Subject: L-shaped desk for the home-office range

Hello,

We sell furniture by mail order to people who work from home and see clients there. We need an L-shaped office desk with pedestal drawers, traditional in look, with the return on the sitter's right. We expect to sell 12,000 a year and can pay €190 each, packed. Buyers build it from flat cartons with a cross-head screwdriver.

It stands indoors in a corner 2.0 m by 1.9 m, under window sills at 860 mm, and should weigh 110 kg at most. The sitter needs 400 mm of knee depth at the main desk, and the visitor opposite needs 200 mm. Where the two work surfaces meet, the step must stay under 1 mm. Plugs 30 mm thick must pass from side to side below the main surface.

People lean and perch on desks. The main surface must take 800 N anywhere without tipping or breaking, and must sag no more than 10 mm. The return must take 400 N.

We need three drawers for hanging files, 18 kg each. They must take both letter folders (305 mm between rail centres, 324 mm over the hooks) and legal ones (381 and 400 mm). Both hang 240 mm below the rails. The rearmost folder must lift straight out. A full drawer must open with 50 N or less, and one full drawer, fully open, must not tip the desk. Two smaller drawers hold 6 kg of stationery each and open at least 300 mm. Buyers must be able to shift every drawer front 1 mm each way to line it up.

A keyboard must stow below the work surface and come out at least 200 mm. Its support takes 80 N and leaves knee room 550 mm wide and 600 mm high beneath it.

Please send us a proposal with a check against these points.

Regards,
Purchasing, home-office furniture

## Design

**What governs the desk**

Three cases do most of the deciding: 800 N at the sitter's edge midway across the knee space, the same load on the visitor's edge, and a full file drawer at the end of its travel. Mass and cost pull against all three.

**Laying out the corner**

1. **Two pedestals and one end panel.** The main top is 1,680 x 750 mm. The return is 580 mm deep and projects 1,050 mm. A third 390 mm pedestal in the corner would cut the main knee space from 1,235 to 860 mm and add mass, so a 15 mm panel on a narrow plinth stands there.

2. **An off-centre modesty panel.** A central panel would leave 367 mm of knee depth on each side, too little for the sitter. With its middle 272.5 mm from the visitor's edge, the sitter gets 470 mm and the visitor 265 mm. Two scallops 35 mm deep in its upper edge pass the plugs.

**Building outward from a hanging folder**

3. **Pedestal width.** Letter folders run across the drawer on rails 305 mm apart. The drawer is then 334 mm over its walls. Two 13 mm slides and two 15 mm sides bring the pedestal to 390 mm. For legal folders, a lift-off aluminium crossbar sits 381 mm in front of the rear rail.

4. **Pedestal height.** A file drawer takes 326 mm of height and leaves 255 mm between rail top and drawer bottom. Two fill the return pedestal. In the main pedestal two shallow drawers, 163 mm each, replace the upper one. With plinth and top the desk is 780 mm high.

5. **Over-travel ball slides for files.** Wooden runners at a friction of 0.3 would need about 0.3 x 230 N = 69 N. A ball slide with 500 mm of travel would leave the rear rail 6 mm behind the top's edge, so the last legal folder could not lift out. With 533 mm, the rail stands 26 mm in front of that edge, and a legal hook clears the pull above by 4 mm.

6. **Roller slides for stationery.** They open 340 mm, which is enough. Ball slides on all five drawers would spend money where the brief asks for nothing more.

**Joining two moulded tops**

7. **25 mm tops.** I estimate 6.1 mm of sag under 800 N at the sitter's edge, still to be tested. Sag goes with the cube of thickness, so 18 mm board would give 6.1 x (25/18)³ = 16 mm. 22 mm board would give 9 mm, but would leave only 1 mm for the lip in the next decision.

8. **A coped butt joint.** A mitre between tops 750 and 580 mm deep would be 948 mm long and hard to hold level. A square butt would leave the main top's moulding as a trench 15 mm wide. So the return top is cut underneath to the moulding's profile and lies on it. The moulding has a 6 mm nose, a 15 mm bevel and a 4 mm step; the step gives the return a 4 mm lip instead of a feather edge. Load on the 45° bevel tries to push the tops apart, so two 3 mm steel plates tie them from below.

**A carcass for one screwdriver**

9. **15 mm MDF panels.** A 12 mm deep cam pocket leaves 3 mm of board. Going to 18 mm would add a fifth to the panels' mass. MDF can be moulded and painted directly, which saves edge strips. In ordinary MDF of 750 kg/m³ throughout, the desk would weigh 116.2 kg, 6 kg too much. So the pedestal sides, return back, end panel and modesty panels are light MDF of 600 kg/m³: 3.39 m² x 15 mm x 150 kg/m³ = 7.6 kg less, or about 109 kg.

10. **Cams, dowels and screws.** Cams clamp the visible joints with half a turn, and dowels locate most of them. Long screws are used where the pedestal's inside, the plinth or the sitter's knee space hides their heads.

11. **Plinths on glides.** Glides stand close to the plinth corners. On the visitor's edge, 800 N acts 104 mm outside them: 84 Nm, balanced if the 109 kg desk has its centre of mass 79 mm inside that line. It doesn't tip: the main top (23 kg, 0.27 m inside) with the main pedestal's sides and the end panel (10.5 kg, 0.32 m inside) already gives 94 Nm.

**Drawers that line up**

12. **Adjustable fronts.** Moulded brackets join the fronts to the sides. Their 8 mm holes around 4.8 mm screws allow 1.6 mm each way; the front's 6 mm groove around the 3 mm drawer bottom limits the downward shift to 1.5 mm. Drawer sides are bored alike at both ends, so one piece serves left and right.

13. **Hanging bail pulls.** They suit the traditional look. Two screwed posts trap each bail's pins, so it needs no pivot fasteners.

14. **Keyboard shelf.** It is 590 x 350 mm and hangs under the return on slides with 250 mm of travel. The main top is bored for it as well.

**Making 12,000 a year**

- Tops, floors, plinth cap and drawer fronts: MDF, sawn, bored, moulded by a cutter from above, painted.
- Pedestal sides, return back, end panel and modesty panels: light MDF, sawn, bored, painted. Blind holes leave at least 3 mm.
- Other panels, plinth pieces and drawer walls: MDF, sawn, bored and grooved where needed, painted. Blind holes leave at least 3 mm.
- Framed pedestal back: mitred, bevelled strips glued to a 3 mm panel.
- Brackets and crossbar ends: injection-moulded ABS with draft. 32 corner brackets a desk, 384,000 a year, pay for a mould.
- File rails: one PVC extrusion, sawn to two lengths. Crossbars: aluminium flat, sawn.
- Joining plates: stamped steel, zinc plated.
- Bails and posts: die-cast zinc, tumbled and lacquered; the posts are drilled and tapped first.
- Bought: slides, 21 cams with bolts, 52 beech dowels, 12 glides, cable clips, screws and wood glue for the dowels.

**Order of assembly**

1. Build the main plinth under its floor. Fit slides to the pedestal sides, screw the sides on from below, and add the framed back.
2. Screw on the modesty panel. Build the end panel on its plinth and cam it to the modesty panel.
3. Lower the main top and turn its cams. Slide in the pilaster, the fluted trim at the visitor's side of the end panel, which is 2 mm short of the top.
4. Build the return with its modesty panel, plinth and top, and push it home. Its modesty panel is relieved by 2 mm to pass under the main top.
5. Fit the lap screws, joining plates, keyboard slides and shelf.
6. Build the drawers, insert them and align the fronts.

**Check against the brief**

| Target | Verdict |
|---|---|
| Corner 2.0 x 1.9 m, sill 860 mm | Met: 1,800 x 1,680 x 780 mm |
| 110 kg | About 109 kg by calculation; to be weighed |
| Knee depth 400 / 200 mm | Met: 470 / 265 mm |
| Step under 1 mm | Flush by design; to be tested |
| 30 mm plugs | Met: 35 mm |
| 800 N on main top, sag 10 mm | Tipping met: at least 94 Nm against 84 Nm. Strength and sag to be tested; sag estimated at 6.1 mm |
| 400 N on return | To be tested |
| Letter and legal files, last one lifts out | Both sizes fit; 4 mm clear at the tightest hook, to be tested with the bought slides |
| 18 kg and 6 kg drawers | Slides rated 45 and 25 kg; boxes to be tested |
| 50 N to open | To be tested |
| One full drawer open | To be tested: (180 + 50) N x 0.27 m = 62 Nm; the return alone should hold about 104 Nm |
| Stationery drawers 300 mm | Met: 340 mm |
| Fronts 1 mm each way | Met: at least 1.5 mm |
| Keyboard 200 mm, 80 N | Travel met: 250 mm; load to be tested |
| Knee room 550 x 600 mm | Met: 620 x 674 mm |
| Flat cartons, screwdriver | Screws and cams need only a screwdriver, but the dowels also need glue. This stays open: either you accept glue, or those joints must be changed to hold without it; a trial build is due |
| €190 | Not costed; roller slides, shared pieces and painted MDF serve it, but parts, work and cartons must be priced before release |

**Trade-offs I accept**

- The 25 mm tops cost about 7 mm x 1.87 m² x 750 kg/m³ = 10 kg over 18 mm ones, but 18 mm fails on sag. Particleboard would be lighter.
- Even with the light MDF, only about 1 kg is left below the limit, to be checked by weighing, as board density varies; a maximum density must be agreed with the board supplier before release. Its weaker hold on cams and screws has to be tested, and the return alone holds about 104 Nm instead of 117 Nm, still above the 62 Nm of one full drawer.
- There is no drawer interlock. Two full drawers give 124 Nm, more than the return holds alone. Load them only after the return is joined, and open one at a time. Once it is joined, the main pedestal's glides widen the footing: both drawers then put 460 N x 0.05 m = 23 Nm outside it, against some 600 Nm from the desk's own weight.
- 780 mm is high for short sitters; the keyboard shelf is 83 mm lower.
- The boring suits a right-hand return only.

design.py (build123d, millimetres) builds the pieces and their assembly, and ends with product, the parts list, where each made piece names the folder of its shop programs. Its other words: bodies: what moves as one, the first standing still; joins: how the copies of a body hold; joints: a tree, each at 0 in the pose drawn; order: each copy with the way it comes from, and how far; show: about six seconds of the product at work; carries: the load of its use; yearly: how many are made in a year; spec: the ratings, loads, sizes and flows of such a product. Part 1 of 2:

FILE: design.py
"""Flat-pack L-shaped office desk with a right-hand return: two drawer pedestals, a corner panel and a keyboard shelf."""
from itertools import pairwise
from math import asin, degrees, hypot, radians, tan

from build123d import *


HEIGHT, TOP_T, CAP_T, T = 780, 25, 18, 15
MAIN_W, MAIN_L, RETURN_W, RETURN_L = 750, 1680, 580, 1050
BEVEL, NOSE = 15, 3  # the moulding of tops, plinth caps and drawer fronts
TOP_NOSE = 6  # on the tops it ends in a step, which gives the cope a sound lip
PLINTH_H, CAP_LIP = 75, 2
GLIDE_H, GLIDE_STEM = 5, 5
LEDGE, FRONT_LEDGE = 20, 25  # a cap stands out beyond its panels
PEDESTAL_W, MAIN_D = 390, 595
MODESTY_X, LAP = 272.5, 60  # the main modesty panel's middle; the return one laps the end panel
HEADROOM, RELIEF_R = 2, 20  # for the panels that slide in under the fitted main top
END_ROW = 60.5  # from the cap's inner edge to the end panel's screws
SCALLOP_IN, SCALLOP_DEEP, SCALLOP_R = 200, 35, 100  # cable ways
FRAME_W, FRAME_BEVEL, THIN = 60, 8, 3
FLUTE_R, FLUTE_DEEP, FLUTE_PITCH = 4, 2, 12  # pilaster
SHELF_W, SHELF_D, SHELF_T, SHELF_Z, SHELF_GAP = 590, 350, 18, 688, 16
DECK, UNDER = GLIDE_H + PLINTH_H + CAP_T, HEIGHT - TOP_T
SIDE_H, INSIDE_W = UNDER - DECK, PEDESTAL_W - 2 * T
RETURN_D = RETURN_W - FRONT_LEDGE - LEDGE
FLOOR_L, FLOOR_W, CAP_W = FRONT_LEDGE + MAIN_D + T + LEDGE, PEDESTAL_W + 2 * LEDGE, END_ROW + T / 2 + LEDGE
FRONT_X, FRONT_Y, REAR_Y = MAIN_W - FRONT_LEDGE, MAIN_L - RETURN_W + FRONT_LEDGE, MAIN_L - LEDGE
BACK_X, RETURN_X = FRONT_X - MAIN_D, MAIN_W + RETURN_L - LEDGE - PEDESTAL_W
MODESTY_L, SCREEN_L = REAR_Y - T - LEDGE - PEDESTAL_W, RETURN_X - FRONT_X + LAP
PILASTER_D, PILASTER_W, PILASTER_H = MODESTY_X - T / 2 - BACK_X, CAP_W - 2 * LEDGE, SIDE_H - HEADROOM

# Joints
GRID, JOINT_IN, BRACKET_IN, GLIDE_IN = 32, 70, 140, 20  # 32 mm system; places from a panel's end
DOWEL_D, DOWEL_L, DOWEL_OUT = 8, 30, 10
CAM_D, CAM_DEEP, CAM_IN, BOLT_HOLE = 15, 12, 34, 8  # standard 15 mm cam fitting
BOLT_NECK, BOLT_HEAD, CAM_THROW = 3.5, 6.5, 0.5
CAM_ROWS, SCREW_ROWS = (55, SIDE_H - 55), (90, SIDE_H / 2, SIDE_H - 90)
LAP_ROWS, SPARE_HOLE = (72, SIDE_H / 2, SIDE_H - 72), (128, 72)
TIE_ROWS, BACK_ROWS = (100, SIDE_H - 160), (110, SIDE_H / 2, SIDE_H - 110)
PILOT = {3.5: 2.5, 4: 2.8, 4.2: 3, 4.8: 3.5, 5: 3.5}  # drill for each screw size
LONG_SCREW, LAP_SCREW, BACK_SCREW, PEG_SCREW = (5, 50), (5, 25), (4, 35), (4, 25)  # countersunk
BRACKET_SCREW, WIDE_SCREW, RAIL_SCREW, RUNNER_SCREW = (4.2, 13), (4.8, 16), (3.5, 12.7), (3.5, 9.5)
CLEARANCE = {BRACKET_SCREW: 5, WIDE_SCREW: 5.5}
FACE_DEEP = 12  # blind holes in the face of a carcass panel
LEG, BRACKET_W, WALL, SCREW_AT, DRAFT = 22, 20, 2, 13, 0.5  # plastic brackets
PLATE_T, PLATE_IN = 3, (50, 460)  # joining plates, from the return's front edge
WIDE_PLATE = (100, 50, [(x, y) for x in (-35, 35) for y in (-12, 12)])
NARROW_PLATE = (120, 25, [(-45, 0), (-20, 0), (45, 0)])

# Drawers
GAP = 5  # over and under every front, more than the play of its fixings
FILE_PITCH, SHALLOW_PITCH = (SIDE_H - GAP) / 2, (SIDE_H - GAP) / 4
FRONT_W, FRONT_T = PEDESTAL_W - 2, BEVEL + NOSE
BOX_L, BOX_T, BOX_LIFT, FILE_H, SHALLOW_H = 502, 12, 30, 250, 100
GROOVE_UP, GROOVE_W, GROOVE_DEEP, FRONT_GROOVE_W, BOTTOM_PLAY = 8, 3.5, 6, 6, 1.5
PEG_IN, PEG_D, PEG_L, BOSS_H, FILE_ROWS, SHALLOW_ROWS = 12, 8, 6, 14, (-80, 80), (-20, 20)
FILE_EARS, SHALLOW_EARS, EAR_HOLE = (-60, 60), (0,), 8  # oversize holes let the fronts be aligned
SLIDE_L, ROLLER_L, SLIDE_W, STEEL = 500, 450, 13, 1.2  # standard side-mounted slides, for a side space of 12.7 to 13.5
OUTER_H, MIDDLE_H, INNER_H, SHELF_OUTER_H, SHELF_INNER_H, RACE = 45, 34, 20, 27, 14, 2.5  # members of the ball slides
MIDDLE_WEB, LUG_L = 4.8, 4
RAIL_HOLES = [37 + k * GRID for k in (0, 6, 12)]  # the 32 mm system's, in cabinet and drawer members
ROLLER_AT, ROLLER_GATE, ROLLER_LIFT = 12, 50, 18  # a roller drawer's way in over the front rollers
HANGER_AT, HANGER_REACH, HANGER_T, TAB_AT, TAB_REACH = 80, 18, 2, 120, 26  # keyboard slide
FILE_TRAVEL = 533  # a 21 inch over-travel slide's: a legal folder lifts out clear of the top and the pull above
STOP_AT = SLIDE_L - LUG_L - FILE_TRAVEL / 2
SHALLOW_TRAVEL, SHELF_TRAVEL = 340, 250
LETTER_SPAN, LEGAL_SPAN = 305, 381  # the 12 and 15 inch rail centres of letter and legal hanging folders
SIDE_RAIL_L, REAR_RAIL_L, CROSSBAR_L = 480, 308, LETTER_SPAN - 5
RAIL_WALL, RAIL_LEG, RAIL_PINCH, FIN_H = 1.5, 14, 0.4, 16
BAR_T, BAR_H, SOCKET_L, SADDLE_L, JAW_PINCH = 3, 12, 10, 16, 0.5  # crossbar and its ends
BOX_W = INSIDE_W - 2 * SLIDE_W
CLEAR_W, BACK_Y = BOX_W - 2 * BOX_T, BOX_L - PEG_IN
FIN_AT = (CLEAR_W + BOX_T - LETTER_SPAN) / 2  # inward from a wall's middle
REAR_FIN = BACK_Y - FIN_AT
CROSSBAR_AT, SOCKET_W = REAR_FIN - LEGAL_SPAN, BAR_T + 2 * RAIL_WALL + 0.3

# Pulls
PULL_CENTRES, PULL_DOWN, ROSETTE_D, POST_D, PIVOT_OUT = 96, 56, 30, 8, 15
BAIL_W, BAIL_DROP, BAIL_R, NECK_R, KNOB_D = 59, 37, 12, 5, 8
BAIL_D, BAIL_T, GRIP_D, GRIP_T = 7, 5, 9, 6  # oval sections, deepest the way the hand pulls
PIN_D, PIN_HOLE, PIN_DEEP, POST_THREAD, POST_TAP = 4, 4.3, 5.5, 4, 9.5
PULL_SINK_D, PULL_SINK = 10, 10  # counterbore for the M4 x 16 screws

BASE, CORNER = (Align.CENTER, Align.CENTER, Align.MIN), Align.MIN
FLIP = Rot(180, 0, 0)
SLOPE = tan(radians(DRAFT))


# Places. An upright panel stands on its origin, along x, with its cam pockets toward -y.
def upright(x, y, turn=0):
    return Pos(x, y, DECK) * Rot(0, 0, turn)


MAIN = upright(FRONT_X, LEDGE + PEDESTAL_W / 2, 90)  # a pedestal: the middle of its opening's lower edge
RETURN = upright(RETURN_X + PEDESTAL_W / 2, FRONT_Y)
MAIN_OUTER, MAIN_INNER = (MAIN * Pos(s * (PEDESTAL_W - T) / 2, MAIN_D / 2) * Rot(0, 0, -90 * s) for s in (-1, 1))
RETURN_INNER, RETURN_OUTER = (RETURN * Pos(s * (PEDESTAL_W - T) / 2, RETURN_D / 2) * Rot(0, 0, -90 * s) for s in (-1, 1))
MAIN_BACK, RETURN_BACK = MAIN * Pos(0, MAIN_D), RETURN * Pos(0, RETURN_D - T / 2)
END = upright(FRONT_X - MAIN_D / 2, REAR_Y - T / 2)
MODESTY = upright(MODESTY_X, REAR_Y - T - MODESTY_L / 2, 90)
SCREEN = upright(RETURN_X - SCREEN_L / 2, REAR_Y - 1.5 * T)
PILASTER_SIDE = upright(BACK_X + PILASTER_D / 2, REAR_Y - PILASTER_W + T / 2, 180)
PILASTER_FACE = upright(BACK_X - T / 2, REAR_Y - PILASTER_W / 2, -90)
MAIN_FLOOR = Pos(MAIN_W - FLOOR_L / 2, FLOOR_W / 2, DECK - CAP_T)
RETURN_FLOOR = Pos(RETURN_X + PEDESTAL_W / 2, MAIN_L - RETURN_W / 2, DECK - CAP_T) * Rot(0, 0, 90)
CAP = Pos(MAIN_W - FLOOR_L / 2, MAIN_L - CAP_W / 2, DECK - CAP_T)
MAIN_TOP = Pos(MAIN_W / 2, MAIN_L / 2, UNDER)
RETURN_TOP = Pos(MAIN_W + RETURN_L / 2 - BEVEL, MAIN_L - RETURN_W / 2, UNDER)
SHELF = Pos(RETURN_X - SHELF_GAP - SHELF_W / 2, FRONT_Y + SHELF_D / 2, SHELF_Z)
SPARE_SHELF = Pos(FRONT_X - SHELF_D / 2, FLOOR_W + SHELF_GAP + SHELF_W / 2, SHELF_Z) * Rot(0, 0, 90)  # its other place
FILE_DRAWERS = [pedestal * Pos(0, 0, GAP / 2 + k * FILE_PITCH) for pedestal, k in ((MAIN, 0), (RETURN, 0), (RETURN, 1))]
SHALLOW_DRAWERS = [MAIN * Pos(0, 0, GAP / 2 + FILE_PITCH + k * SHALLOW_PITCH) for k in (0, 1)]
DRAWERS = dict(zip(("main file", "lower file", "upper file", "middle drawer", "top drawer"), FILE_DRAWERS + SHALLOW_DRAWERS))


# Seats: where a fitting meets a panel. A seat's z points out of that panel.
def each(*rows):
    """Every product of the given places and lists of places."""
    places = [Pos()]
    for row in rows:
        places = [a * b for a in places for b in (row if isinstance(row, list) else [row])]
    return places


def both(x):
    return -x, x


def edge(x, z, way):
    return Plane((x, 0, z), x_dir=(0, -1, 0), z_dir=way).location


def top_edge(panel, xs):
    return [panel * edge(x, SIDE_H, (0, 0, 1)) for x in xs]


def foot_edge(panel, xs):
    return [panel * edge(x, 0, (0, 0, -1)) for x in xs]


def end_edge(panel, x, zs):
    return [panel * edge(x, z, (x, 0, 0)) for z in zs]


def face(panel, points, thick=T):
    return [panel * Pos(x, -thick / 2, z) * Rot(90, 0, 0) for x, z in points]


def corner(x, z, away):
    """A corner bracket on a panel's face; its upright leg looks along away."""
    return Plane((x, -T / 2, z), x_dir=Vector(away).cross(Vector(0, -1, 0)), z_dir=(0, -1, 0)).location


def joint(edge_of, panel, length):
    """The cams or screws near the ends of a level edge, and the dowels beside them."""
    return edge_of(panel, both(length / 2 - JOINT_IN)), edge_of(panel, both(length / 2 - JOINT_IN - GRID))


ON_BASE, ON_LEG = Pos(0, SCREW_AT), Pos(0, 0, SCREW_AT) * Rot(-90, 0, 0)  # a bracket's two holes
CAM_SEAT = Pos(T / 2, 0, -CAM_IN) * Rot(0, 90, 0)
MODESTY_TOP_CAMS = top_edge(MODESTY, (*both(MODESTY_L / 2 - JOINT_IN), 0))
MODESTY_END_CAMS = end_edge(MODESTY, MODESTY_L / 2, CAM_ROWS)
MODESTY_TIES, SCREEN_TIES = end_edge(MODESTY, -MODESTY_L / 2, TIE_ROWS), end_edge(SCREEN, SCREEN_L / 2, TIE_ROWS)
SCREEN_DOWELS = top_edge(SCREEN, (*both(SCREEN_L / 2 - 2 * JOINT_IN), 0))
LAP_SEATS = face(SCREEN, [(-SCREEN_L / 2 + LAP / 2, z) for z in LAP_ROWS])
END_FEET = foot_edge(END, [k * (MAIN_D / 2 - JOINT_IN) / 2 for k in range(-2, 3)])
PILASTER_TIES = end_edge(PILASTER_SIDE, -PILASTER_D / 2, SCREW_ROWS)
PILASTER_CAMS = end_edge(PILASTER_SIDE, PILASTER_D / 2, CAM_ROWS)
PILASTER_DOWELS = end_edge(PILASTER_SIDE, PILASTER_D / 2, SCREW_ROWS)
BACK_CAMS = {s: end_edge(RETURN_BACK, s * INSIDE_W / 2, CAM_ROWS) for s in (-1, 1)}
BACK_DOWELS = {s: end_edge(RETURN_BACK, s * INSIDE_W / 2, SCREW_ROWS[::2]) for s in (-1, 1)}
BACK_BRACKETS = {s: [side * corner(-s * (MAIN_D / 2 - THIN), z, (s, 0, 0)) for z in BACK_ROWS]
                 for s, side in ((-1, MAIN_OUTER), (1, MAIN_INNER))}
WIDE_AT, NARROW_AT = (Pos(MAIN_W, MAIN_L - RETURN_W + y, UNDER) * FLIP for y in PLATE_IN)
PLATE_SEATS = [at * Pos(p) for at, plate in ((WIDE_AT, WIDE_PLATE), (NARROW_AT, NARROW_PLATE)) for p in plate[2]]
MAIN_PLATE_SEATS, RETURN_PLATE_SEATS = ([at for at in PLATE_SEATS if s * (at.position.X - MAIN_W) > 0] for s in (-1, 1))
CLIPS = [*face(END, [(0, SIDE_H - JOINT_IN)]), Pos(MODESTY_X + JOINT_IN, MAIN_L / 2, UNDER) * FLIP,
         Pos(MAIN_W + SHELF_W / 2, REAR_Y - 2 * JOINT_IN, UNDER) * FLIP]
SHELF_SLIDES = [Rot(0, 0, a) * Pos(-SHELF_W / 2 - SLIDE_W, 0) for a in (0, 180)]
HANGER_SEATS = [Pos(HANGER_REACH, y, UNDER - SHELF_Z) * FLIP for y in both(HANGER_AT)]
TAB_SEATS = [Pos(TAB_REACH, y, -SHELF_T / 2) * FLIP for y in both(TAB_AT)]
POSTS = [Pos(x, 0) * Rot(0, 0, a) for x, a in zip(both(PULL_CENTRES / 2), (0, 180))]


def slide_place(s, height):
    """In a drawer's frame: the front of a slide, on the pedestal's wall."""
    return Pos(s * INSIDE_W / 2, 0, BOX_LIFT + height / 2)


def rail_seats(s, drawers, height):
    return each(drawers, slide_place(s, height), [Pos(0, y) for y in RAIL_HOLES], Rot(0, -90 * s, 0))


def plinth_place(turn, span):
    """In a cap's frame: one wall of its plinth."""
    return Rot(0, 0, turn) * Pos(0, span / 2 - CAP_LIP - T / 2, -PLINTH_H)


def rail_length(cap_length):
    return cap_length - 2 * (CAP_LIP + T)


def cap_brackets(xs):
    return [corner(x, PLINTH_H, (0, 0, -1)) for x in xs]


def rail_fittings(length):
    """On a plinth rail: brackets to the cap, brackets to the fronts, and the dowels of each end."""
    ends = [corner(s * length / 2, PLINTH_H / 2, (-s, 0, 0)) for s in (-1, 1)]
    dowels = [end_edge(Pos(), x, [PLINTH_H / 2 + z for z in both(GRID / 2)]) for x in both(length / 2)]
    return cap_brackets(both(length / 2 - BRACKET_IN)), ends, dowels


def glide_seats(length):
    """Under a plinth front, as far out as they can stand against the tipping of open drawers."""
    return foot_edge(Pos(), both(length / 2 - GLIDE_IN))


def bracket_place(s, height):
    """In a drawer's frame: a front bracket."""
    return Pos(s * CLEAR_W / 2, 0, BOX_LIFT + height / 2) * Rot(0, -90 * s, 0)


def front_place(pitch):
    return Pos(0, 0, pitch / 2) * Rot(90, 0, 0)


def pull_place(pitch):
    """On a front: the middle between the two posts."""
    return Pos(0, (pitch - GAP) / 2 - PULL_DOWN, FRONT_T)


# Features
def holes(seats, d, depth):
    with Locations(*seats):
        Hole(d / 2, depth)


def face_pilots(seats, screw):
    holes(seats, PILOT[screw[0]], FACE_DEEP)


def pilots(seats, screw, through):
    d, length = screw
    holes(seats, PILOT[d], min(length - through + 1, 10 * PILOT[d]))


def sunk_holes(seats, screw, through):
    with Locations(*seats):
        CounterSinkHole(screw[0] / 2 + 0.25, screw[0], through, 90)


def edge_holes(cams=(), dowels=(), screws=(), through=T):
    """In an edge: cam pockets with their bolt holes, dowel holes, and pilots for long screws."""
    if cams:
        holes(cams, BOLT_HOLE, CAM_IN - CAM_D / 3)
        holes(each(cams, CAM_SEAT), CAM_D, CAM_DEEP)
    if dowels:
        holes(dowels, DOWEL_D, DOWEL_L - DOWEL_OUT + 1)
    if screws:
        pilots(screws, LONG_SCREW, through)


def face_holes(cams=(), dowels=(), screws=(), through=T):
    """In the face that such an edge meets: pilots for cam bolts, dowel holes, countersunk holes."""
    if cams:
        face_pilots(cams, LONG_SCREW)
    if dowels:
        holes(dowels, DOWEL_D, DOWEL_OUT + 1)
    if screws:
        sunk_holes(each(screws, Pos(0, 0, through)), LONG_SCREW, through)


def moulded_board(length, width, thick, nose=NOSE):
    Box(length, width, nose + BEVEL, align=BASE)
    chamfer(edges().group_by(Axis.Z)[-1], BEVEL)
    Box(length - 2 * BEVEL, width - 2 * BEVEL, thick, align=BASE)


# Tops
def make_main_top():
    with BuildPart() as top:
        moulded_board(MAIN_W, MAIN_L, TOP_T, TOP_NOSE)
        with Locations(MAIN_TOP.inverse()):
            for panel in (MAIN_OUTER, MAIN_INNER, END):
                face_holes(*joint(top_edge, panel, MAIN_D))
            face_holes(cams=MODESTY_TOP_CAMS)
            pilots(MAIN_PLATE_SEATS + each(SPARE_SHELF, SHELF_SLIDES, HANGER_SEATS), WIDE_SCREW, HANGER_T)
            face_pilots([CLIPS[1]], BRACKET_SCREW)
    return top.part


def make_return_top():
    seam, b = BEVEL - RETURN_L / 2, BEVEL
    with BuildPart() as top:
        moulded_board(RETURN_L + 2 * b, RETURN_W, TOP_T, TOP_NOSE)
        with BuildSketch(Plane.XZ), Locations((seam, 0)):  # coped over the main top's moulding
            Polygon((0, 0), (0, TOP_NOSE), (-b, TOP_NOSE + b), (-b, TOP_T), (-2 * b, TOP_T), (-2 * b, 0), align=None)
        extrude(amount=RETURN_W, both=True, mode=Mode.SUBTRACT)
        with Locations(RETURN_TOP.inverse()):
            for panel in (RETURN_INNER, RETURN_OUTER):
                face_holes(*joint(top_edge, panel, RETURN_D))
            face_holes(dowels=SCREEN_DOWELS)
            pilots(RETURN_PLATE_SEATS + each(SHELF, SHELF_SLIDES, HANGER_SEATS), WIDE_SCREW, HANGER_T)
            face_pilots([CLIPS[2]], BRACKET_SCREW)
    return top.part


def make_keyboard_shelf():
    with BuildPart() as shelf:
        Box(SHELF_W, SHELF_D, SHELF_T)
        face_pilots(each(SHELF_SLIDES, TAB_SEATS), RAIL_SCREW)
    return shelf.part


# Upright panels
def pedestal_side(depth):
    Box(depth, T, SIDE_H, align=BASE)
    screws, dowels = joint(foot_edge, Pos(), depth)
    edge_holes(dowels=dowels, screws=screws, through=CAP_T)
    edge_holes(*joint(top_edge, Pos(), depth))


def main_side(place, s):
    with BuildPart() as side:
        pedestal_side(MAIN_D)
        with Locations(place.inverse()):
            face_pilots(rail_seats(s, FILE_DRAWERS[:1], FILE_H) + rail_seats(s, SHALLOW_DRAWERS, SHALLOW_H), RAIL_SCREW)
            face_pilots(each(BACK_BRACKETS[s], ON_BASE), BRACKET_SCREW)
            if place is MAIN_INNER:
                face_holes(screws=MODESTY_TIES)
    return side.part


def return_side(place, s):
    with BuildPart() as side:
        pedestal_side(RETURN_D)
        with Locations(place.inverse()):
            face_pilots(rail_seats(s, FILE_DRAWERS[1:], FILE_H), RAIL_SCREW)
            face_holes(BACK_CAMS[s], BACK_DOWELS[s])
            if place is RETURN_INNER:
                face_holes(screws=SCREEN_TIES)
    return side.part


def make_main_outer_side():
    return main_side(MAIN_OUTER, -1)


def make_main_inner_side():
    return main_side(MAIN_INNER, 1)


def make_return_inner_side():
    return return_side(RETURN_INNER, -1)


def make_return_outer_side():
    return return_side(RETURN_OUTER, 1)


def make_return_back():
    with BuildPart() as back:
        Box(INSIDE_W, T, SIDE_H, align=BASE)
        with Locations(RETURN_BACK.inverse()):
            edge_holes(BACK_CAMS[-1] + BACK_CAMS[1], BACK_DOWELS[-1] + BACK_DOWELS[1])
    return back.part


def make_end_panel():
    with BuildPart() as panel:
        Box(MAIN_D, T, SIDE_H, align=BASE)
        edge_holes(*joint(top_edge, Pos(), MAIN_D))
        holes(face(Pos(), [SPARE_HOLE]), DOWEL_D, DOWEL_OUT + 1)
        with Locations(END.inverse()):
            edge_holes(screws=END_FEET, through=CAP_T)
            face_holes(cams=MODESTY_END_CAMS)
            face_pilots(each(LAP_SEATS, Pos(0, 0, -T)), LAP_SCREW)
            face_pilots([CLIPS[0]], BRACKET_SCREW)
    return panel.part

def make_main_modesty_panel():
    with BuildPart() as panel:
        with BuildSketch(Plane.XZ) as outline:
            Rectangle(MODESTY_L, SIDE_H, align=BASE[1:])
            with Locations(*[(x, SIDE_H - SCALLOP_DEEP + SCALLOP_R) for x in both(MODESTY_L / 2 - SCALLOP_IN)]):
                Circle(SCALLOP_R, mode=Mode.SUBTRACT)
            fillet(outline.vertices().group_by(Axis.Y)[-1].sort_by(Axis.X)[1:-1], SCALLOP_R / 2)
        extrude(amount=T / 2, both=True)
        with Locations(MODESTY.inverse()):
            edge_holes(cams=MODESTY_TOP_CAMS + MODESTY_END_CAMS, screws=MODESTY_TIES)
            face_holes(screws=PILASTER_TIES)
    return panel.part

def make_return_modesty_panel():
    with BuildPart() as panel:
        with BuildSketch(Plane.XZ):
            Rectangle(SCREEN_L, SIDE_H, align=BASE[1:])
            with Locations((-SCREEN_L / 2, SIDE_H - HEADROOM + RELIEF_R)):  # clears the main top
                SlotCenterToCenter(2 * (LAP + FRONT_LEDGE), 2 * RELIEF_R, mode=Mode.SUBTRACT)
        extrude(amount=T / 2, both=True)
        with Locations(SCREEN.inverse()):
            edge_holes(dowels=SCREEN_DOWELS, screws=SCREEN_TIES)
            sunk_holes(LAP_SEATS, LAP_SCREW, T)
    return panel.part


def make_pilaster_side():
    with BuildPart() as side:
        Box(PILASTER_D, T, PILASTER_H, align=BASE)
        with Locations(PILASTER_SIDE.inverse()):
            edge_holes(PILASTER_CAMS, PILASTER_DOWELS, PILASTER_TIES)
    return side.part


def make_pilaster_face():
    with BuildPart() as strip:
        Box(PILASTER_W, T, PILASTER_H, align=BASE)
        with Locations(*[(x, FLUTE_DEEP - FLUTE_R - T / 2) for x in both(FLUTE_PITCH / 2)]):
            Cylinder(FLUTE_R, PILASTER_H, align=BASE, mode=Mode.SUBTRACT)
        with Locations(PILASTER_FACE.inverse()):
            face_holes(PILASTER_CAMS, PILASTER_DOWELS)
    return strip.part


# The main pedestal's framed back. A frame piece lies along x, with its outer edge on y = 0.
FRAME_SECTION = [(0, 0), (FRAME_W, 0), (FRAME_W, T - FRAME_BEVEL), (FRAME_W - FRAME_BEVEL, T), (0, T)]
BACK_FACE = MAIN_BACK * Pos(0, 0, SIDE_H / 2) * Rot(-90, 0, 0)
STILES = [BACK_FACE * Rot(0, 0, a) * Pos(0, -PEDESTAL_W / 2) for a in (90, 270)]
BACK_RAILS = [BACK_FACE * Rot(0, 0, a) * Pos(0, -SIDE_H / 2) for a in (0, 180)]


def frame_piece(length, pilot_xs=()):
    with BuildPart() as piece:
        with BuildSketch(Plane.YZ):
            Polygon(*FRAME_SECTION, align=None)
        extrude(amount=length / 2, both=True)
        for s in (-1, 1):
            split(bisect_by=Plane((s * length / 2, 0, 0), z_dir=(-s, -1, 0)))
        if pilot_xs:
            pilots([Pos(x, T + SCREW_AT) for x in pilot_xs], BRACKET_SCREW, WALL + THIN)
    return piece.part


def make_back_stile():
    return frame_piece(SIDE_H, [z - SIDE_H / 2 for z in BACK_ROWS])


def make_back_rail():
    return frame_piece(PEDESTAL_W)


def make_back_panel():
    with BuildPart() as panel:
        Box(INSIDE_W - 1, SIDE_H - 2, THIN, align=BASE)
        holes([Pos(x, z - SIDE_H / 2) for x in both(INSIDE_W / 2 - SCREW_AT) for z in BACK_ROWS], CLEARANCE[BRACKET_SCREW], THIN)
    return panel.part


# Plinths
def plinth_cap(length, width):
    moulded_board(length, width, CAP_T)
    on_rails = each([plinth_place(a, width) for a in (0, 180)], rail_fittings(rail_length(length))[0])
    on_fronts = each([plinth_place(a, length) for a in (90, 270)], cap_brackets([0]))
    face_pilots(each(on_rails + on_fronts, ON_LEG), BRACKET_SCREW)


def pedestal_floor(place, length, sides, depth):
    with BuildPart() as floor:
        plinth_cap(length, FLOOR_W)
        with Locations(place.inverse()):
            for side in sides:
                screws, dowels = joint(foot_edge, side, depth)
                face_holes(dowels=dowels, screws=screws, through=CAP_T)
    return floor.part


def make_main_floor():
    return pedestal_floor(MAIN_FLOOR, FLOOR_L, (MAIN_OUTER, MAIN_INNER), MAIN_D)


def make_return_floor():
    return pedestal_floor(RETURN_FLOOR, RETURN_W, (RETURN_INNER, RETURN_OUTER), RETURN_D)


def make_corner_cap():
    with BuildPart() as cap:
        plinth_cap(FLOOR_L, CAP_W)
        face_holes(screws=each(CAP.inverse(), END_FEET), through=CAP_T)
    return cap.part


def plinth_rail(length):
    to_cap, to_fronts, dowels = rail_fittings(length)
    with BuildPart() as rail:
        Box(length, T, PLINTH_H, align=BASE)
        edge_holes(dowels=dowels[0] + dowels[1])
        face_pilots(each(to_cap + to_fronts, ON_BASE), BRACKET_SCREW)
    return rail.part


def plinth_front(length, corner_brackets=True):
    with BuildPart() as front:
        Box(length, T, PLINTH_H, align=BASE)
        face_holes(dowels=face(Pos(), [(x, PLINTH_H / 2 + z) for x in both((length - T) / 2) for z in both(GRID / 2)]))
        if corner_brackets:
            face_pilots(face(Pos(), [(x, PLINTH_H / 2) for x in both(length / 2 - T - SCREW_AT)]), BRACKET_SCREW)
        face_pilots(each(cap_brackets([0]), ON_BASE), BRACKET_SCREW)
        holes(glide_seats(length), GLIDE_STEM, FACE_DEEP)
    return front.part


def make_long_plinth_rail():
    return plinth_rail(rail_length(FLOOR_L))


def make_short_plinth_rail():
    return plinth_rail(rail_length(RETURN_W))


def make_plinth_front():
    return plinth_front(FLOOR_W - 2 * CAP_LIP)


def make_plinth_end():
    return plinth_front(CAP_W - 2 * CAP_LIP, corner_brackets=False)


# Drawers
BOTTOM_W, FRONT_GROOVE_L = CLEAR_W + 2 * GROOVE_DEEP - BOTTOM_PLAY, CLEAR_W + 2 * GROOVE_DEEP + 10
BOTTOM_L = BACK_Y - BOX_T / 2 + 2 * GROOVE_DEEP - BOTTOM_PLAY


def front_groove_y(pitch):
    return BOX_LIFT + GROOVE_UP + THIN / 2 - pitch / 2


def drawer_front(pitch, height, ears):
    posts = each(pull_place(pitch), POSTS)
    brackets = each(front_place(pitch).inverse(), [bracket_place(s, height) for s in (-1, 1)])
    with BuildPart() as front:
        moulded_board(FRONT_W, pitch - GAP, FRONT_T)
        with BuildSketch(), Locations((0, front_groove_y(pitch))):  # for the bottom
            SlotOverall(FRONT_GROOVE_L, FRONT_GROOVE_W)
        extrude(amount=GROOVE_DEEP, mode=Mode.SUBTRACT)
        holes(posts, POST_THREAD + 0.5, FRONT_T)
        holes(each(posts, Pos(0, 0, -FRONT_T)), PULL_SINK_D, PULL_SINK)
        pilots(each(brackets, [Pos(x, 0) for x in ears], ON_LEG), WIDE_SCREW, WALL)
    return front.part


def drawer_wall(length, height):
    Box(length, BOX_T, height, align=BASE)
    with Locations((0, -BOX_T / 2, GROOVE_UP)):
        Box(length, 2 * GROOVE_DEEP, GROOVE_W, align=BASE, mode=Mode.SUBTRACT)


def side_screws(height, rows, x):
    return face(Rot(0, 0, 180), [(x, height / 2 + z) for z in rows], BOX_T)


def runner_seats(s, height):
    return face(Rot(0, 0, 180), [(s * (y - BOX_L / 2), height / 2) for y in RAIL_HOLES], BOX_T)


def drawer_side(height, rows):  # both ends alike, so it serves left and right
    with BuildPart() as side:
        drawer_wall(BOX_L, height)
        for s in (-1, 1):
            x = s * (BOX_L / 2 - PEG_IN)
            sunk_holes(side_screws(height, rows, x), BACK_SCREW, BOX_T)
            holes(face(Pos(), [(x, height / 2)], BOX_T), PEG_D, PEG_L)  # the peg lies between the screws, which clamp solid board
            holes(runner_seats(s, height), PILOT[RUNNER_SCREW[0]], BOX_T - 3)
    return side.part


def drawer_back(height, rows):
    with BuildPart() as back:
        drawer_wall(CLEAR_W, height)
        for x in both(CLEAR_W / 2):
            pilots(end_edge(Pos(), x, [height / 2 + z for z in rows]), BACK_SCREW, BOX_T)
    return back.part


def make_file_front():
    return drawer_front(FILE_PITCH, FILE_H, FILE_EARS)


def make_shallow_front():
    return drawer_front(SHALLOW_PITCH, SHALLOW_H, SHALLOW_EARS)


def make_file_side():
    return drawer_side(FILE_H, FILE_ROWS)


def make_shallow_side():
    return drawer_side(SHALLOW_H, SHALLOW_ROWS)


def make_file_back():
    return drawer_back(FILE_H, FILE_ROWS)


def make_shallow_back():
    return drawer_back(SHALLOW_H, SHALLOW_ROWS)


def make_drawer_bottom():
    with BuildPart() as bottom:
        Box(BOTTOM_W, BOTTOM_L, THIN, align=BASE)
    return bottom.part


def rail_section():
    """A file rail: two legs with lead-ins that pinch a drawer wall, and a fin for the folders' hooks."""
    inner, outer = BOX_T / 2, BOX_T / 2 + RAIL_WALL
    tip, fin = inner - RAIL_PINCH, [-FIN_AT + RAIL_WALL / 2, -FIN_AT - RAIL_WALL / 2]
    leg = [(inner, 0), (tip, 1.5 - RAIL_LEG), (inner + 0.2, -RAIL_LEG), (tip + RAIL_WALL, -RAIL_LEG), (outer, 0)]
    return [*leg, (outer, RAIL_WALL), (fin[0], RAIL_WALL), (fin[0], FIN_H), (fin[1], FIN_H), (fin[1], 0), *[(-y, z) for y, z in leg[::-1]]]


def file_rail(length):
    with BuildPart() as rail:
        with BuildSketch(Plane.YZ):
            Polygon(*rail_section(), align=None)
        extrude(amount=length / 2, both=True)
    return rail.part


def make_side_file_rail():
    return file_rail(SIDE_RAIL_L)


def make_rear_file_rail():
    return file_rail(REAR_RAIL_L)


def make_crossbar():  # aluminium, stiff enough for a full row of folders
    with BuildPart() as bar:
        Box(CROSSBAR_L, BAR_T, BAR_H, align=BASE)
    return bar.part


def bar_socket():
    """The room for the bar in a crossbar end."""
    with BuildPart() as socket:
        with BuildSketch(Plane.XZ.offset(1.5 * RAIL_WALL + SOCKET_L)), Locations((-BAR_H / 2, 0)):
            Rectangle(BAR_H + 0.3, BAR_T + 0.3)
        extrude(amount=-SOCKET_L, taper=DRAFT)
    return socket.part


def make_crossbar_end():
    """A saddle whose outer jaw springs against the fin. The fin runs along z, with its top at x = 0."""
    fin, wall, low = RAIL_WALL / 2, RAIL_WALL, -BAR_H - RAIL_WALL
    jaw = [(wall, fin + wall), (low, fin + wall - JAW_PINCH), (low, fin + 0.2), (low + wall, fin - JAW_PINCH), (0, fin + 0.2)]
    with BuildPart() as end:
        with BuildSketch():
            Polygon(*jaw, (0, -fin), (low, -fin), (low, -fin - wall), (wall, -fin - wall), align=None)
        extrude(amount=SADDLE_L / 2, both=True, taper=DRAFT)
        with BuildSketch(), Locations((-BAR_H / 2, -wall)):
            Rectangle(BAR_H + 2 * wall, SOCKET_L + fin - 0.1, align=(Align.CENTER, Align.MAX))
        extrude(amount=SOCKET_W / 2, both=True, taper=DRAFT)
        add(bar_socket(), mode=Mode.SUBTRACT)
    return end.part


# Moulded brackets: a base on z = 0, a leg on y = 0, and gussets between them.
def hollow(left, right):
    """The room between two gussets."""
    with BuildPart() as room:
        with BuildSketch(Plane.XY.offset(WALL)), Locations(((left + right) / 2, WALL + (SCREW_AT - 2 * WALL) * SLOPE)):
            Rectangle(right - left - WALL, 2 * LEG, align=BASE[1:])
        extrude(amount=LEG + WALL, taper=-DRAFT)
        fillet(room.edges(), WALL / 2)
    return room.part


def angle_bracket(length, gussets=()):
    with BuildPart() as angle:
        with BuildSketch():
            Rectangle(length, 2 * LEG)
        extrude(amount=LEG, taper=DRAFT)
        split(bisect_by=Plane.ZX)
        split(bisect_by=Plane((0, LEG, WALL + 1), z_dir=(0, -1, -1)))
        for left, right in pairwise(sorted([*both((length - WALL) / 2), *gussets])):
            add(hollow(left, right), mode=Mode.SUBTRACT)
    return angle.part


def make_corner_bracket():
    with BuildPart() as bracket:
        add(angle_bracket(BRACKET_W))
        holes([ON_BASE, ON_LEG], CLEARANCE[BRACKET_SCREW], 2 * WALL)
    return bracket.part


def front_bracket(rows, ears):
    core = 0.75 * PEG_SCREW[0] / 2
    with BuildPart() as bracket:
        add(angle_bracket(2 * rows[1] + BRACKET_W, [x + dx for x in ears for dx in both(BRACKET_W / 2)]))
        with Locations(*[(x, PEG_IN) for x in rows]):  # screw bosses
            Cone(PEG_D / 2 + 0.15, PEG_D / 2, BOSS_H, align=BASE)
            Cone(core, core + 0.1, BOSS_H, align=BASE, mode=Mode.SUBTRACT)
        with Locations(Pos(0, PEG_IN) * FLIP):  # hollow peg
            Cone(PEG_D / 2 - 0.2, PEG_D / 2 - 0.3, PEG_L - 0.4, align=BASE)
            Cone(PEG_D / 2 - WALL, PEG_D / 2 - WALL + 0.1, PEG_L, align=BASE, mode=Mode.SUBTRACT)
        holes(each([Pos(x, 0) for x in ears], ON_LEG), EAR_HOLE, 2 * WALL)
    return bracket.part


def make_long_front_bracket():
    return front_bracket(FILE_ROWS, FILE_EARS)


def make_short_front_bracket():
    return front_bracket(SHALLOW_ROWS, SHALLOW_EARS)


def joining_plate(length, width, points):
    with BuildPart() as plate:
        with BuildSketch():
            RectangleRounded(length, width, 2 * PLATE_T)
            with Locations(*points):
                Circle(CLEARANCE[WIDE_SCREW] / 2, mode=Mode.SUBTRACT)
        extrude(amount=PLATE_T)
    return plate.part


def make_wide_plate():
    return joining_plate(*WIDE_PLATE)


def make_narrow_plate():
    return joining_plate(*NARROW_PLATE)


# Pulls
def make_bail():
    x, knob = BAIL_W / 2, BAIL_W / 2 + 2 * NECK_R
    pin_end = (PULL_CENTRES - POST_D) / 2 + PIN_DEEP - 1
    with BuildPart() as bail:
        with BuildLine(Plane.XZ) as path:
            for s in (-1, 1):  # swan necks
                ThreePointArc((s * knob, 0), (s * (x + NECK_R), NECK_R), (s * x, 0))
            FilletPolyline((-x, 0), (-x, -BAIL_DROP), (x, -BAIL_DROP), (x, 0), radius=BAIL_R)
        with BuildSketch(), Locations((knob, 0)):
            Ellipse(BAIL_D / 2, BAIL_T / 2)
        sweep(path=path.wire())
        for k in (-1, 0, 1):  # the grip swells in the middle
            with BuildSketch(Plane.YZ.offset(k * (x - BAIL_R))), Locations((0, -BAIL_DROP)):
                Ellipse(*((BAIL_T / 2 - 0.3, BAIL_D / 2 - 0.3) if k else (GRIP_T / 2, GRIP_D / 2)))
        loft()
        for s in (-1, 1):
            with Locations(Pos(s * knob, 0) * Rot(0, 90 * s, 0)):
                Sphere(KNOB_D / 2)
                Cylinder(PIN_D / 2, pin_end - knob, align=BASE)
    return bail.part


def post_casting():
    r, stem = ROSETTE_D / 2, POST_D / 2
    with BuildPart() as post:
        with BuildSketch(Plane.XZ):
            with BuildLine():
                Polyline((0, PIVOT_OUT + stem + 1), (0, 0), (r, 0), (r - 0.2, 1.2))
                ThreePointArc((r - 0.2, 1.2), (r - 5, 2.6), (stem + 1, 3.2))
                Polyline((stem + 1, 3.2), (stem + 0.2, 4), (stem, PIVOT_OUT + 1))
                RadiusArc((stem, PIVOT_OUT + 1), (0, PIVOT_OUT + stem + 1), -stem)
            make_face()
        revolve(axis=Axis.Z)
    return post.part


def make_pull_post():
    with BuildPart() as post:
        add(post_casting())
        holes([Pos()], POST_THREAD, POST_TAP)
        holes([Pos(POST_D / 2, 0, PIVOT_OUT) * Rot(0, 90, 0)], PIN_HOLE, PIN_DEEP)
    return post.part


# Bought parts
def turned(*outline):
    with BuildPart() as part:
        with BuildSketch(Plane.XZ):
            Polygon((0, outline[0][1]), *outline, (0, outline[-1][1]), align=None)
        revolve(axis=Axis.Z)
    return part.part


def make_sunk_screw(d, length):
    return turned((0.2, -length), (d / 2, 1.2 * d - length), (d / 2, -d / 2), (d, 0))


def make_pan_screw(d, length, head=None):
    r = (head or 1.9 * d) / 2
    return turned((0.1 * d, -length), (d / 2, 0.8 * d - length), (d / 2, 0), (r, 0), (r, 0.48 * d), (0.63 * d, 0.83 * d))


def make_pull_screw():
    return turned((1.55, -16), (2, -15.5), (2, 0), (4, 0), (4, 1.4), (2.45, 3.1))


def make_dowel():
    r, low = DOWEL_D / 2 - 0.025, DOWEL_OUT - DOWEL_L
    return turned((r - 1, low), (r, low + 1), (r, DOWEL_OUT - 1), (r - 1, DOWEL_OUT))


def make_cam_bolt():
    body, neck, head = BOLT_HOLE / 2 - 0.5, BOLT_NECK / 2, BOLT_HEAD / 2
    return turned((2.5, -10), (2.5, 0), (body, 0), (body, CAM_IN - 10), (neck, CAM_IN - 9), (neck, CAM_IN - 3),
                  (head, CAM_IN - 3), (head, CAM_IN + 1))


def make_cam():
    slot = BOLT_NECK / 2 + 0.05
    with BuildPart() as cam:
        with Locations((0, 0, -CAM_DEEP)):
            Cylinder(CAM_D / 2 - 0.05, CAM_DEEP, align=BASE)
            with Locations((CAM_THROW, 0)):  # the eccentric wall draws the bolt's head in
                Cylinder(hypot(3 + CAM_THROW, BOLT_HEAD / 2), CAM_DEEP - (T - BOLT_HEAD) / 2 + 0.2, align=BASE, mode=Mode.SUBTRACT)
        bar(0, CAM_D, -slot, slot, -CAM_DEEP, -T / 2, Mode.SUBTRACT)  # the neck enters here
        bar(-CAM_D, CAM_D, -slot, CAM_D, -T / 2 - slot, -T / 2 + slot, Mode.SUBTRACT)  # and runs half a turn
        for size in ((7, 1.4), (1.4, 7)):  # cross recess
            Box(*size, 5, mode=Mode.SUBTRACT)
    return cam.part


def make_glide():
    return turned((2, -10), (GLIDE_STEM / 2 + 0.03, -9), (GLIDE_STEM / 2 + 0.03, 0), (7, 0), (7, GLIDE_H - 1), (6, GLIDE_H))


def make_cable_clip():
    with BuildPart() as clip:
        with BuildSketch(Plane.YZ):
            Polygon((-8, 0), (32, 0), (32, 16), (10, 16), (10, 14), (30, 14), (30, WALL), (-8, WALL), align=None)
        extrude(amount=10, both=True)
        Hole(2.25, WALL)
    return clip.part


def bar(x0, x1, y0, y1, z0, z1, mode=Mode.ADD):
    with Locations((x0, y0, z0)):
        Box(x1 - x0, y1 - y0, z1 - z0, align=CORNER, mode=mode)

def race(y0, y1, height, play=0, mode=Mode.ADD):
    bar(7.4 - play, 10 + play, y0, y1, *both(height / 2 + RACE + play), mode)


def slide_channel(y0, y1, height, inner, web_at=0):
    bar(web_at, SLIDE_W - 1.7, y0, y1, *both(height / 2))
    bar(web_at + STEEL, SLIDE_W, y0, y1, *both(inner / 2 + 0.1), Mode.SUBTRACT)
    race(y0, y1, inner, 0.05, Mode.SUBTRACT)


def slide_runner(y0, y1, height):
    bar(6.4, SLIDE_W, y0, y1, *both(height / 2))
    race(y0, y1, height)
    bar(0, SLIDE_W - STEEL, y0, y1, *both(height / 2 - STEEL), Mode.SUBTRACT)


def lug(x0, x1, y):
    """A stop that ends at y, beside the row of screws."""
    bar(x0, x1, y - LUG_L, y, 5, 8)


def slide_holes(d=4):
    holes([Pos(0, y) * Rot(0, 90, 0) for y in RAIL_HOLES], d, SLIDE_W)

def make_slide_channel():
    with BuildPart() as member:
        slide_channel(0, SLIDE_L, OUTER_H, MIDDLE_H)
        lug(0, MIDDLE_WEB - 0.5, STOP_AT)
        slide_holes()
    return member.part


def make_slide_middle():  # its web passes over the screw heads, and has windows to reach them
    with BuildPart() as member:
        race(0, SLIDE_L, MIDDLE_H)
        slide_channel(0, SLIDE_L, MIDDLE_H, INNER_H, MIDDLE_WEB)
        lug(2 * STEEL, MIDDLE_WEB, SLIDE_L)
        lug(MIDDLE_WEB, MIDDLE_WEB + 3, STOP_AT)
        slide_holes(9)
    return member.part


def make_slide_runner():
    with BuildPart() as member:
        slide_runner(0, SLIDE_L, INNER_H)
        lug(MIDDLE_WEB + STEEL + 0.5, SLIDE_W, SLIDE_L)
        slide_holes()
    return member.part


def make_roller_track(right=False):
    """A roller slide's cabinet rail, with its roller at the front."""
    with BuildPart() as track:
        bar(0, 9, 0, ROLLER_L, -12, 12)
        bar(STEEL, 9, 0, ROLLER_L, STEEL - 12, 12 - STEEL, Mode.SUBTRACT)
        bar(STEEL, 9, 0, ROLLER_GATE, 0, 12, Mode.SUBTRACT)  # the drawer's roller drops in here
        with Locations(Pos(STEEL, ROLLER_AT, -3) * Rot(0, 90, 0)):
            Cylinder(9, 7, align=BASE)
        slide_holes()
    return mirror(track.part, Plane.XY) if right else track.part


def make_roller_runner(right=False):
    """Its drawer rail: the flange rides on the front roller, the rear roller runs in the track."""
    with BuildPart() as runner:
        bar(SLIDE_W - STEEL, SLIDE_W, 0, ROLLER_L, -7, 6 + STEEL)
        bar(5, SLIDE_W, 0, ROLLER_L - 30, 6, 6 + STEEL)
        with Locations(Pos(4.5, ROLLER_L - ROLLER_AT) * Rot(0, 90, 0)):
            Cylinder(11.95 - STEEL, 7.5, align=BASE)
        slide_holes()
    return mirror(runner.part, Plane.XY) if right else runner.part


def make_shelf_channel():
    rise = UNDER - SHELF_Z
    with BuildPart() as member:
        slide_channel(*both(SHELF_D / 2), SHELF_OUTER_H, SHELF_INNER_H)
        for y in both(HANGER_AT):
            bar(0, HANGER_T, y - 20, y + 20, 0, rise)
            bar(0, 2 * HANGER_REACH, y - 20, y + 20, rise - HANGER_T, rise)
        holes(HANGER_SEATS, CLEARANCE[WIDE_SCREW], HANGER_T)
    return member.part


def make_shelf_runner():
    low = -SHELF_T / 2 - STEEL
    with BuildPart() as member:
        slide_runner(*both(SHELF_D / 2), SHELF_INNER_H)
        for y in both(TAB_AT):
            bar(SLIDE_W - STEEL, SLIDE_W, y - 12, y + 12, low, 0)
            bar(SLIDE_W - STEEL, TAB_REACH + 8, y - 12, y + 12, low, low + STEEL)
        holes(TAB_SEATS, 4, STEEL)
    return member.part


# Building the desk: each call places copies and gives the steps that put them in.
places, order, joins, joints, bodies = {}, [], [], [], {"frame": []}
UP, DOWN, HAND = (0, 0, 1), (0, 0, -1), {-1: "Left", 1: "Right"}


def way(place, local):
    return tuple(round(v, 6) + 0 for v in (place * Pos(local)).position - place.position)


def fit(piece, seats, come=UP, travel=60):
    """A copy at each seat. It comes from the seat's own direction come; copies that come alike share a step."""
    steps = {}
    for at in each(seats):
        places.setdefault(piece, []).append(at)
        steps.setdefault(way(at, come), []).append(last(piece))
    return [{"put": copies, "from": direction, "travel": travel} for direction, copies in steps.items()]


def last(piece):
    return f"{piece}-{len(places[piece])}"


def names(steps):
    return [name for step in steps for name in step["put"]]


def round_corner(steps, *moves):
    """The steps, with further moves to get clear of what stands in their way."""
    return [{"put": step["put"], "path": [[step["travel"] * v for v in step["from"]], *moves]} for step in steps]


def group(name, steps, come, travel=60):
    """Builds the steps aside, and gives the step that brings them in."""
    order.append({"group": name, "steps": steps})
    return [{"put": ["@" + name], "from": come, "travel": travel}]


def dowels(seats, *panels):
    steps = fit("Dowel", seats)
    joins.extend([dowel, panel, "glue"] for dowel in names(steps) for panel in panels)
    return steps


def cam_joint(seats):
    """The bolts, and the cams that lock them with half a turn."""
    cams = [{**fit("Cam", at, travel=20)[0], "turn": {"at": tuple(at.position), "axis": way(at, UP), "angle": 180}}
            for at in each(seats, CAM_SEAT)]
    return fit("Cam bolt", each(seats, FLIP)), cams


def long_screws(seats, through=T):
    return fit("Long screw", each(seats, Pos(0, 0, through)))


def bracket_screws(seats):
    return fit("Bracket screw", each(seats, Pos(0, 0, WALL)), travel=40)


def brackets(seats):
    return fit("Corner bracket", seats, travel=30) + bracket_screws(each(seats, ON_BASE))


def cable_clip(seat):
    return fit("Cable clip", seat) + bracket_screws(seat)


def plinth(cap, place, length, width, rail, front):
    steps, fronts, corners, closing = fit(cap, place), [], [], []
    for turn in (90, 270):
        at = place * plinth_place(turn, length)
        own = fit(front, at) + brackets(each(at, cap_brackets([0]))) + fit("Glide", each(at, glide_seats(width - 2 * CAP_LIP)))
        joins.extend([glide, last(front), "press"] for glide in names(own[-1:]))
        closing += group(f"{cap} front {turn}", own, way(at, (0, 1, 0))) + bracket_screws(each(at, cap_brackets([0]), ON_LEG))
        fronts.append(last(front))
    to_cap, to_fronts, ends = rail_fittings(rail_length(length))
    if width == CAP_W:  # too narrow for a hand: glued dowels alone hold its corners
        to_fronts = []
    for turn in (0, 180):
        at = place * plinth_place(turn, width)
        own = fit(rail, at) + brackets(each(at, to_cap + to_fronts))
        for end, mate in zip(ends, fronts[::-1] if turn else fronts):
            own += dowels(each(at, end), last(rail), mate)
        steps += group(f"{cap} rail {turn}", own, DOWN) + bracket_screws(each(at, to_cap, ON_LEG))
        corners += each(at, to_fronts, ON_LEG)
    return steps + closing + round_corner(bracket_screws(corners), (0, 0, -PLINTH_H))


def slide_frame(s, height):
    return slide_place(s, height) * Rot(0, 90 + 90 * s, 0)


def rail_screws(s, drawers, height):
    return fit("Rail screw", each(rail_seats(s, drawers, height), Pos(0, 0, STEEL)), travel=20)


def roller_tracks(s):
    tracks = fit(HAND[s] + " roller track", each(SHALLOW_DRAWERS, slide_frame(s, SHALLOW_H)), (1, 0, 0))
    return tracks + rail_screws(s, SHALLOW_DRAWERS, SHALLOW_H)


def stage(name, s):
    return f"{name} {HAND[s].lower()} slide"


def ball_slide(s, name):
    """A file slide's cabinet half. Its middle member makes half of the travel."""
    at = DRAWERS[name] * slide_frame(s, FILE_H)
    members = fit("Slide channel", at, (1, 0, 0)) + fit("Slide middle", at, (1, 0, 0))
    behind_front = {"after": {stage(name, -1): FILE_TRAVEL / 2}} if s > 0 else {}
    sliding(stage(name, s), members[1:], at, FILE_TRAVEL / 2, **behind_front)
    return [{**members[0], "put": names(members)}] + rail_screws(s, DRAWERS[name], FILE_H)


def pulled(name, travel):
    """A file drawer's three joints, when it stands out so far."""
    return dict.fromkeys((stage(name, -1), stage(name, 1), name), travel / 2)


def side(piece, place, depth, floor, top):
    """A pedestal side with its dowels; then the screws at its foot, and the bolts and cams of its top."""
    (feet, low), (cams, high) = joint(foot_edge, place, depth), joint(top_edge, place, depth)
    steps = fit(piece, place) + dowels(low, piece + "-1", floor) + dowels(high, piece + "-1", top)
    return steps, long_screws(feet, CAP_T), *cam_joint(cams)


def main_desk():
    steps = plinth("Main floor", MAIN_FLOOR, FLOOR_L, FLOOR_W, "Long plinth rail", "Plinth front")
    top, top_cams = fit("Main top", MAIN_TOP) + cable_clip(CLIPS[1]), []
    for s, piece, place in ((-1, "Main outer side", MAIN_OUTER), (1, "Main inner side", MAIN_INNER)):
        own, screws, bolts, cams = side(piece, place, MAIN_D, "Main floor-1", "Main top-1")
        own += ball_slide(s, "main file") + roller_tracks(s) + brackets(BACK_BRACKETS[s])
        steps += group(piece, own, UP) + screws
        top, top_cams = top + bolts, top_cams + cams
    back = fit("Back panel", BACK_FACE * Pos(0, 0, -THIN)) + fit("Back stile", STILES) + fit("Back rail", BACK_RAILS)
    joins.extend([name, "Back panel-1", "glue"] for name in names(back[1:]))
    joins.extend([f"Back stile-{i}", f"Back rail-{k}", "glue"] for i in (1, 2) for k in (1, 2))
    steps += group("framed back", back, (-1, 0, 0)) + bracket_screws(each(BACK_BRACKETS[-1] + BACK_BRACKETS[1], ON_LEG))
    steps += fit("Main modesty panel", MODESTY, (1, 0, 0)) + long_screws(MODESTY_TIES)

    end_cams, end_dowels = joint(top_edge, END, MAIN_D)
    bolts, cams = cam_joint(MODESTY_END_CAMS)
    end = plinth("Corner cap", CAP, FLOOR_L, CAP_W, "Long plinth rail", "Plinth end") + fit("End panel", END)
    end += long_screws(END_FEET, CAP_T) + dowels(end_dowels, "End panel-1", "Main top-1") + bolts + cable_clip(CLIPS[0])
    steps += group("corner", end, (0, 1, 0), 100) + cams

    bolts, cams = cam_joint(end_cams + MODESTY_TOP_CAMS)
    steps += group("main top", top + bolts, UP) + top_cams + cams

    bolts, cams = cam_joint(PILASTER_CAMS)
    pilaster = fit("Pilaster side", PILASTER_SIDE) + dowels(PILASTER_DOWELS, "Pilaster side-1", "Pilaster face-1")
    pilaster += group("pilaster face", fit("Pilaster face", PILASTER_FACE) + bolts, (-1, 0, 0)) + cams
    return steps + group("pilaster", pilaster, (-1, 0, 0), 200) + long_screws(PILASTER_TIES)


def return_desk():
    steps, top, top_cams, feet = fit("Return back", RETURN_BACK), fit("Return top", RETURN_TOP) + cable_clip(CLIPS[2]), [], []
    for s, piece, place in ((-1, "Return inner side", RETURN_INNER), (1, "Return outer side", RETURN_OUTER)):
        own, screws, bolts, cams = side(piece, place, RETURN_D, "Return floor-1", "Return top-1")
        back_bolts, back_cams = cam_joint(BACK_CAMS[s])
        own += ball_slide(s, "lower file") + ball_slide(s, "upper file") + back_bolts
        if place is RETURN_INNER:
            own += fit("Return modesty panel", SCREEN, (-1, 0, 0)) + long_screws(SCREEN_TIES)
        steps += dowels(BACK_DOWELS[s], "Return back-1", piece + "-1") + group(piece, own, (s, 0, 0)) + back_cams
        top, top_cams, feet = top + bolts, top_cams + cams, feet + screws
    base = plinth("Return floor", RETURN_FLOOR, RETURN_W, FLOOR_W, "Short plinth rail", "Plinth front")
    steps += group("return plinth", base, DOWN) + feet + dowels(SCREEN_DOWELS, "Return modesty panel-1", "Return top-1")

    steps = group("return", steps + group("return top", top, UP) + top_cams, (1, 0, 0), 150)
    steps += round_corner(fit("Lap screw", LAP_SEATS), (0, -RETURN_W - 100, 0), (MAIN_W, 0, 0))
    steps += fit("Wide plate", WIDE_AT) + fit("Narrow plate", NARROW_AT) + fit("Wide screw", each(PLATE_SEATS, Pos(0, 0, PLATE_T)))
    shelf = []
    for at in each(SHELF, SHELF_SLIDES):
        steps += fit("Shelf channel", at, DOWN) + fit("Wide screw", each(at, HANGER_SEATS, Pos(0, 0, HANGER_T)))
        shelf += fit("Shelf runner", at, DOWN) + fit("Rail screw", each(at, TAB_SEATS, Pos(0, 0, STEEL)))
    shelf = fit("Keyboard shelf", SHELF) + shelf
    sliding("keyboard shelf", shelf, SHELF, SHELF_TRAVEL)
    return steps + group("keyboard shelf", shelf, (0, -1, 0), SHELF_D + 50)


def sliding(name, steps, place, travel, **more):
    # The range ends at the slides' own stops; a lever or a lift frees the drawer to come right out
    bodies[name] = [copy for copy in names(steps) if copy[0] != "@"]
    joints.append({"name": name, "type": "slide", "on": "frame", "moves": name, "at": tuple(place.position),
                   "axis": way(place, (0, -1, 0)), "range": [0, travel], **more})
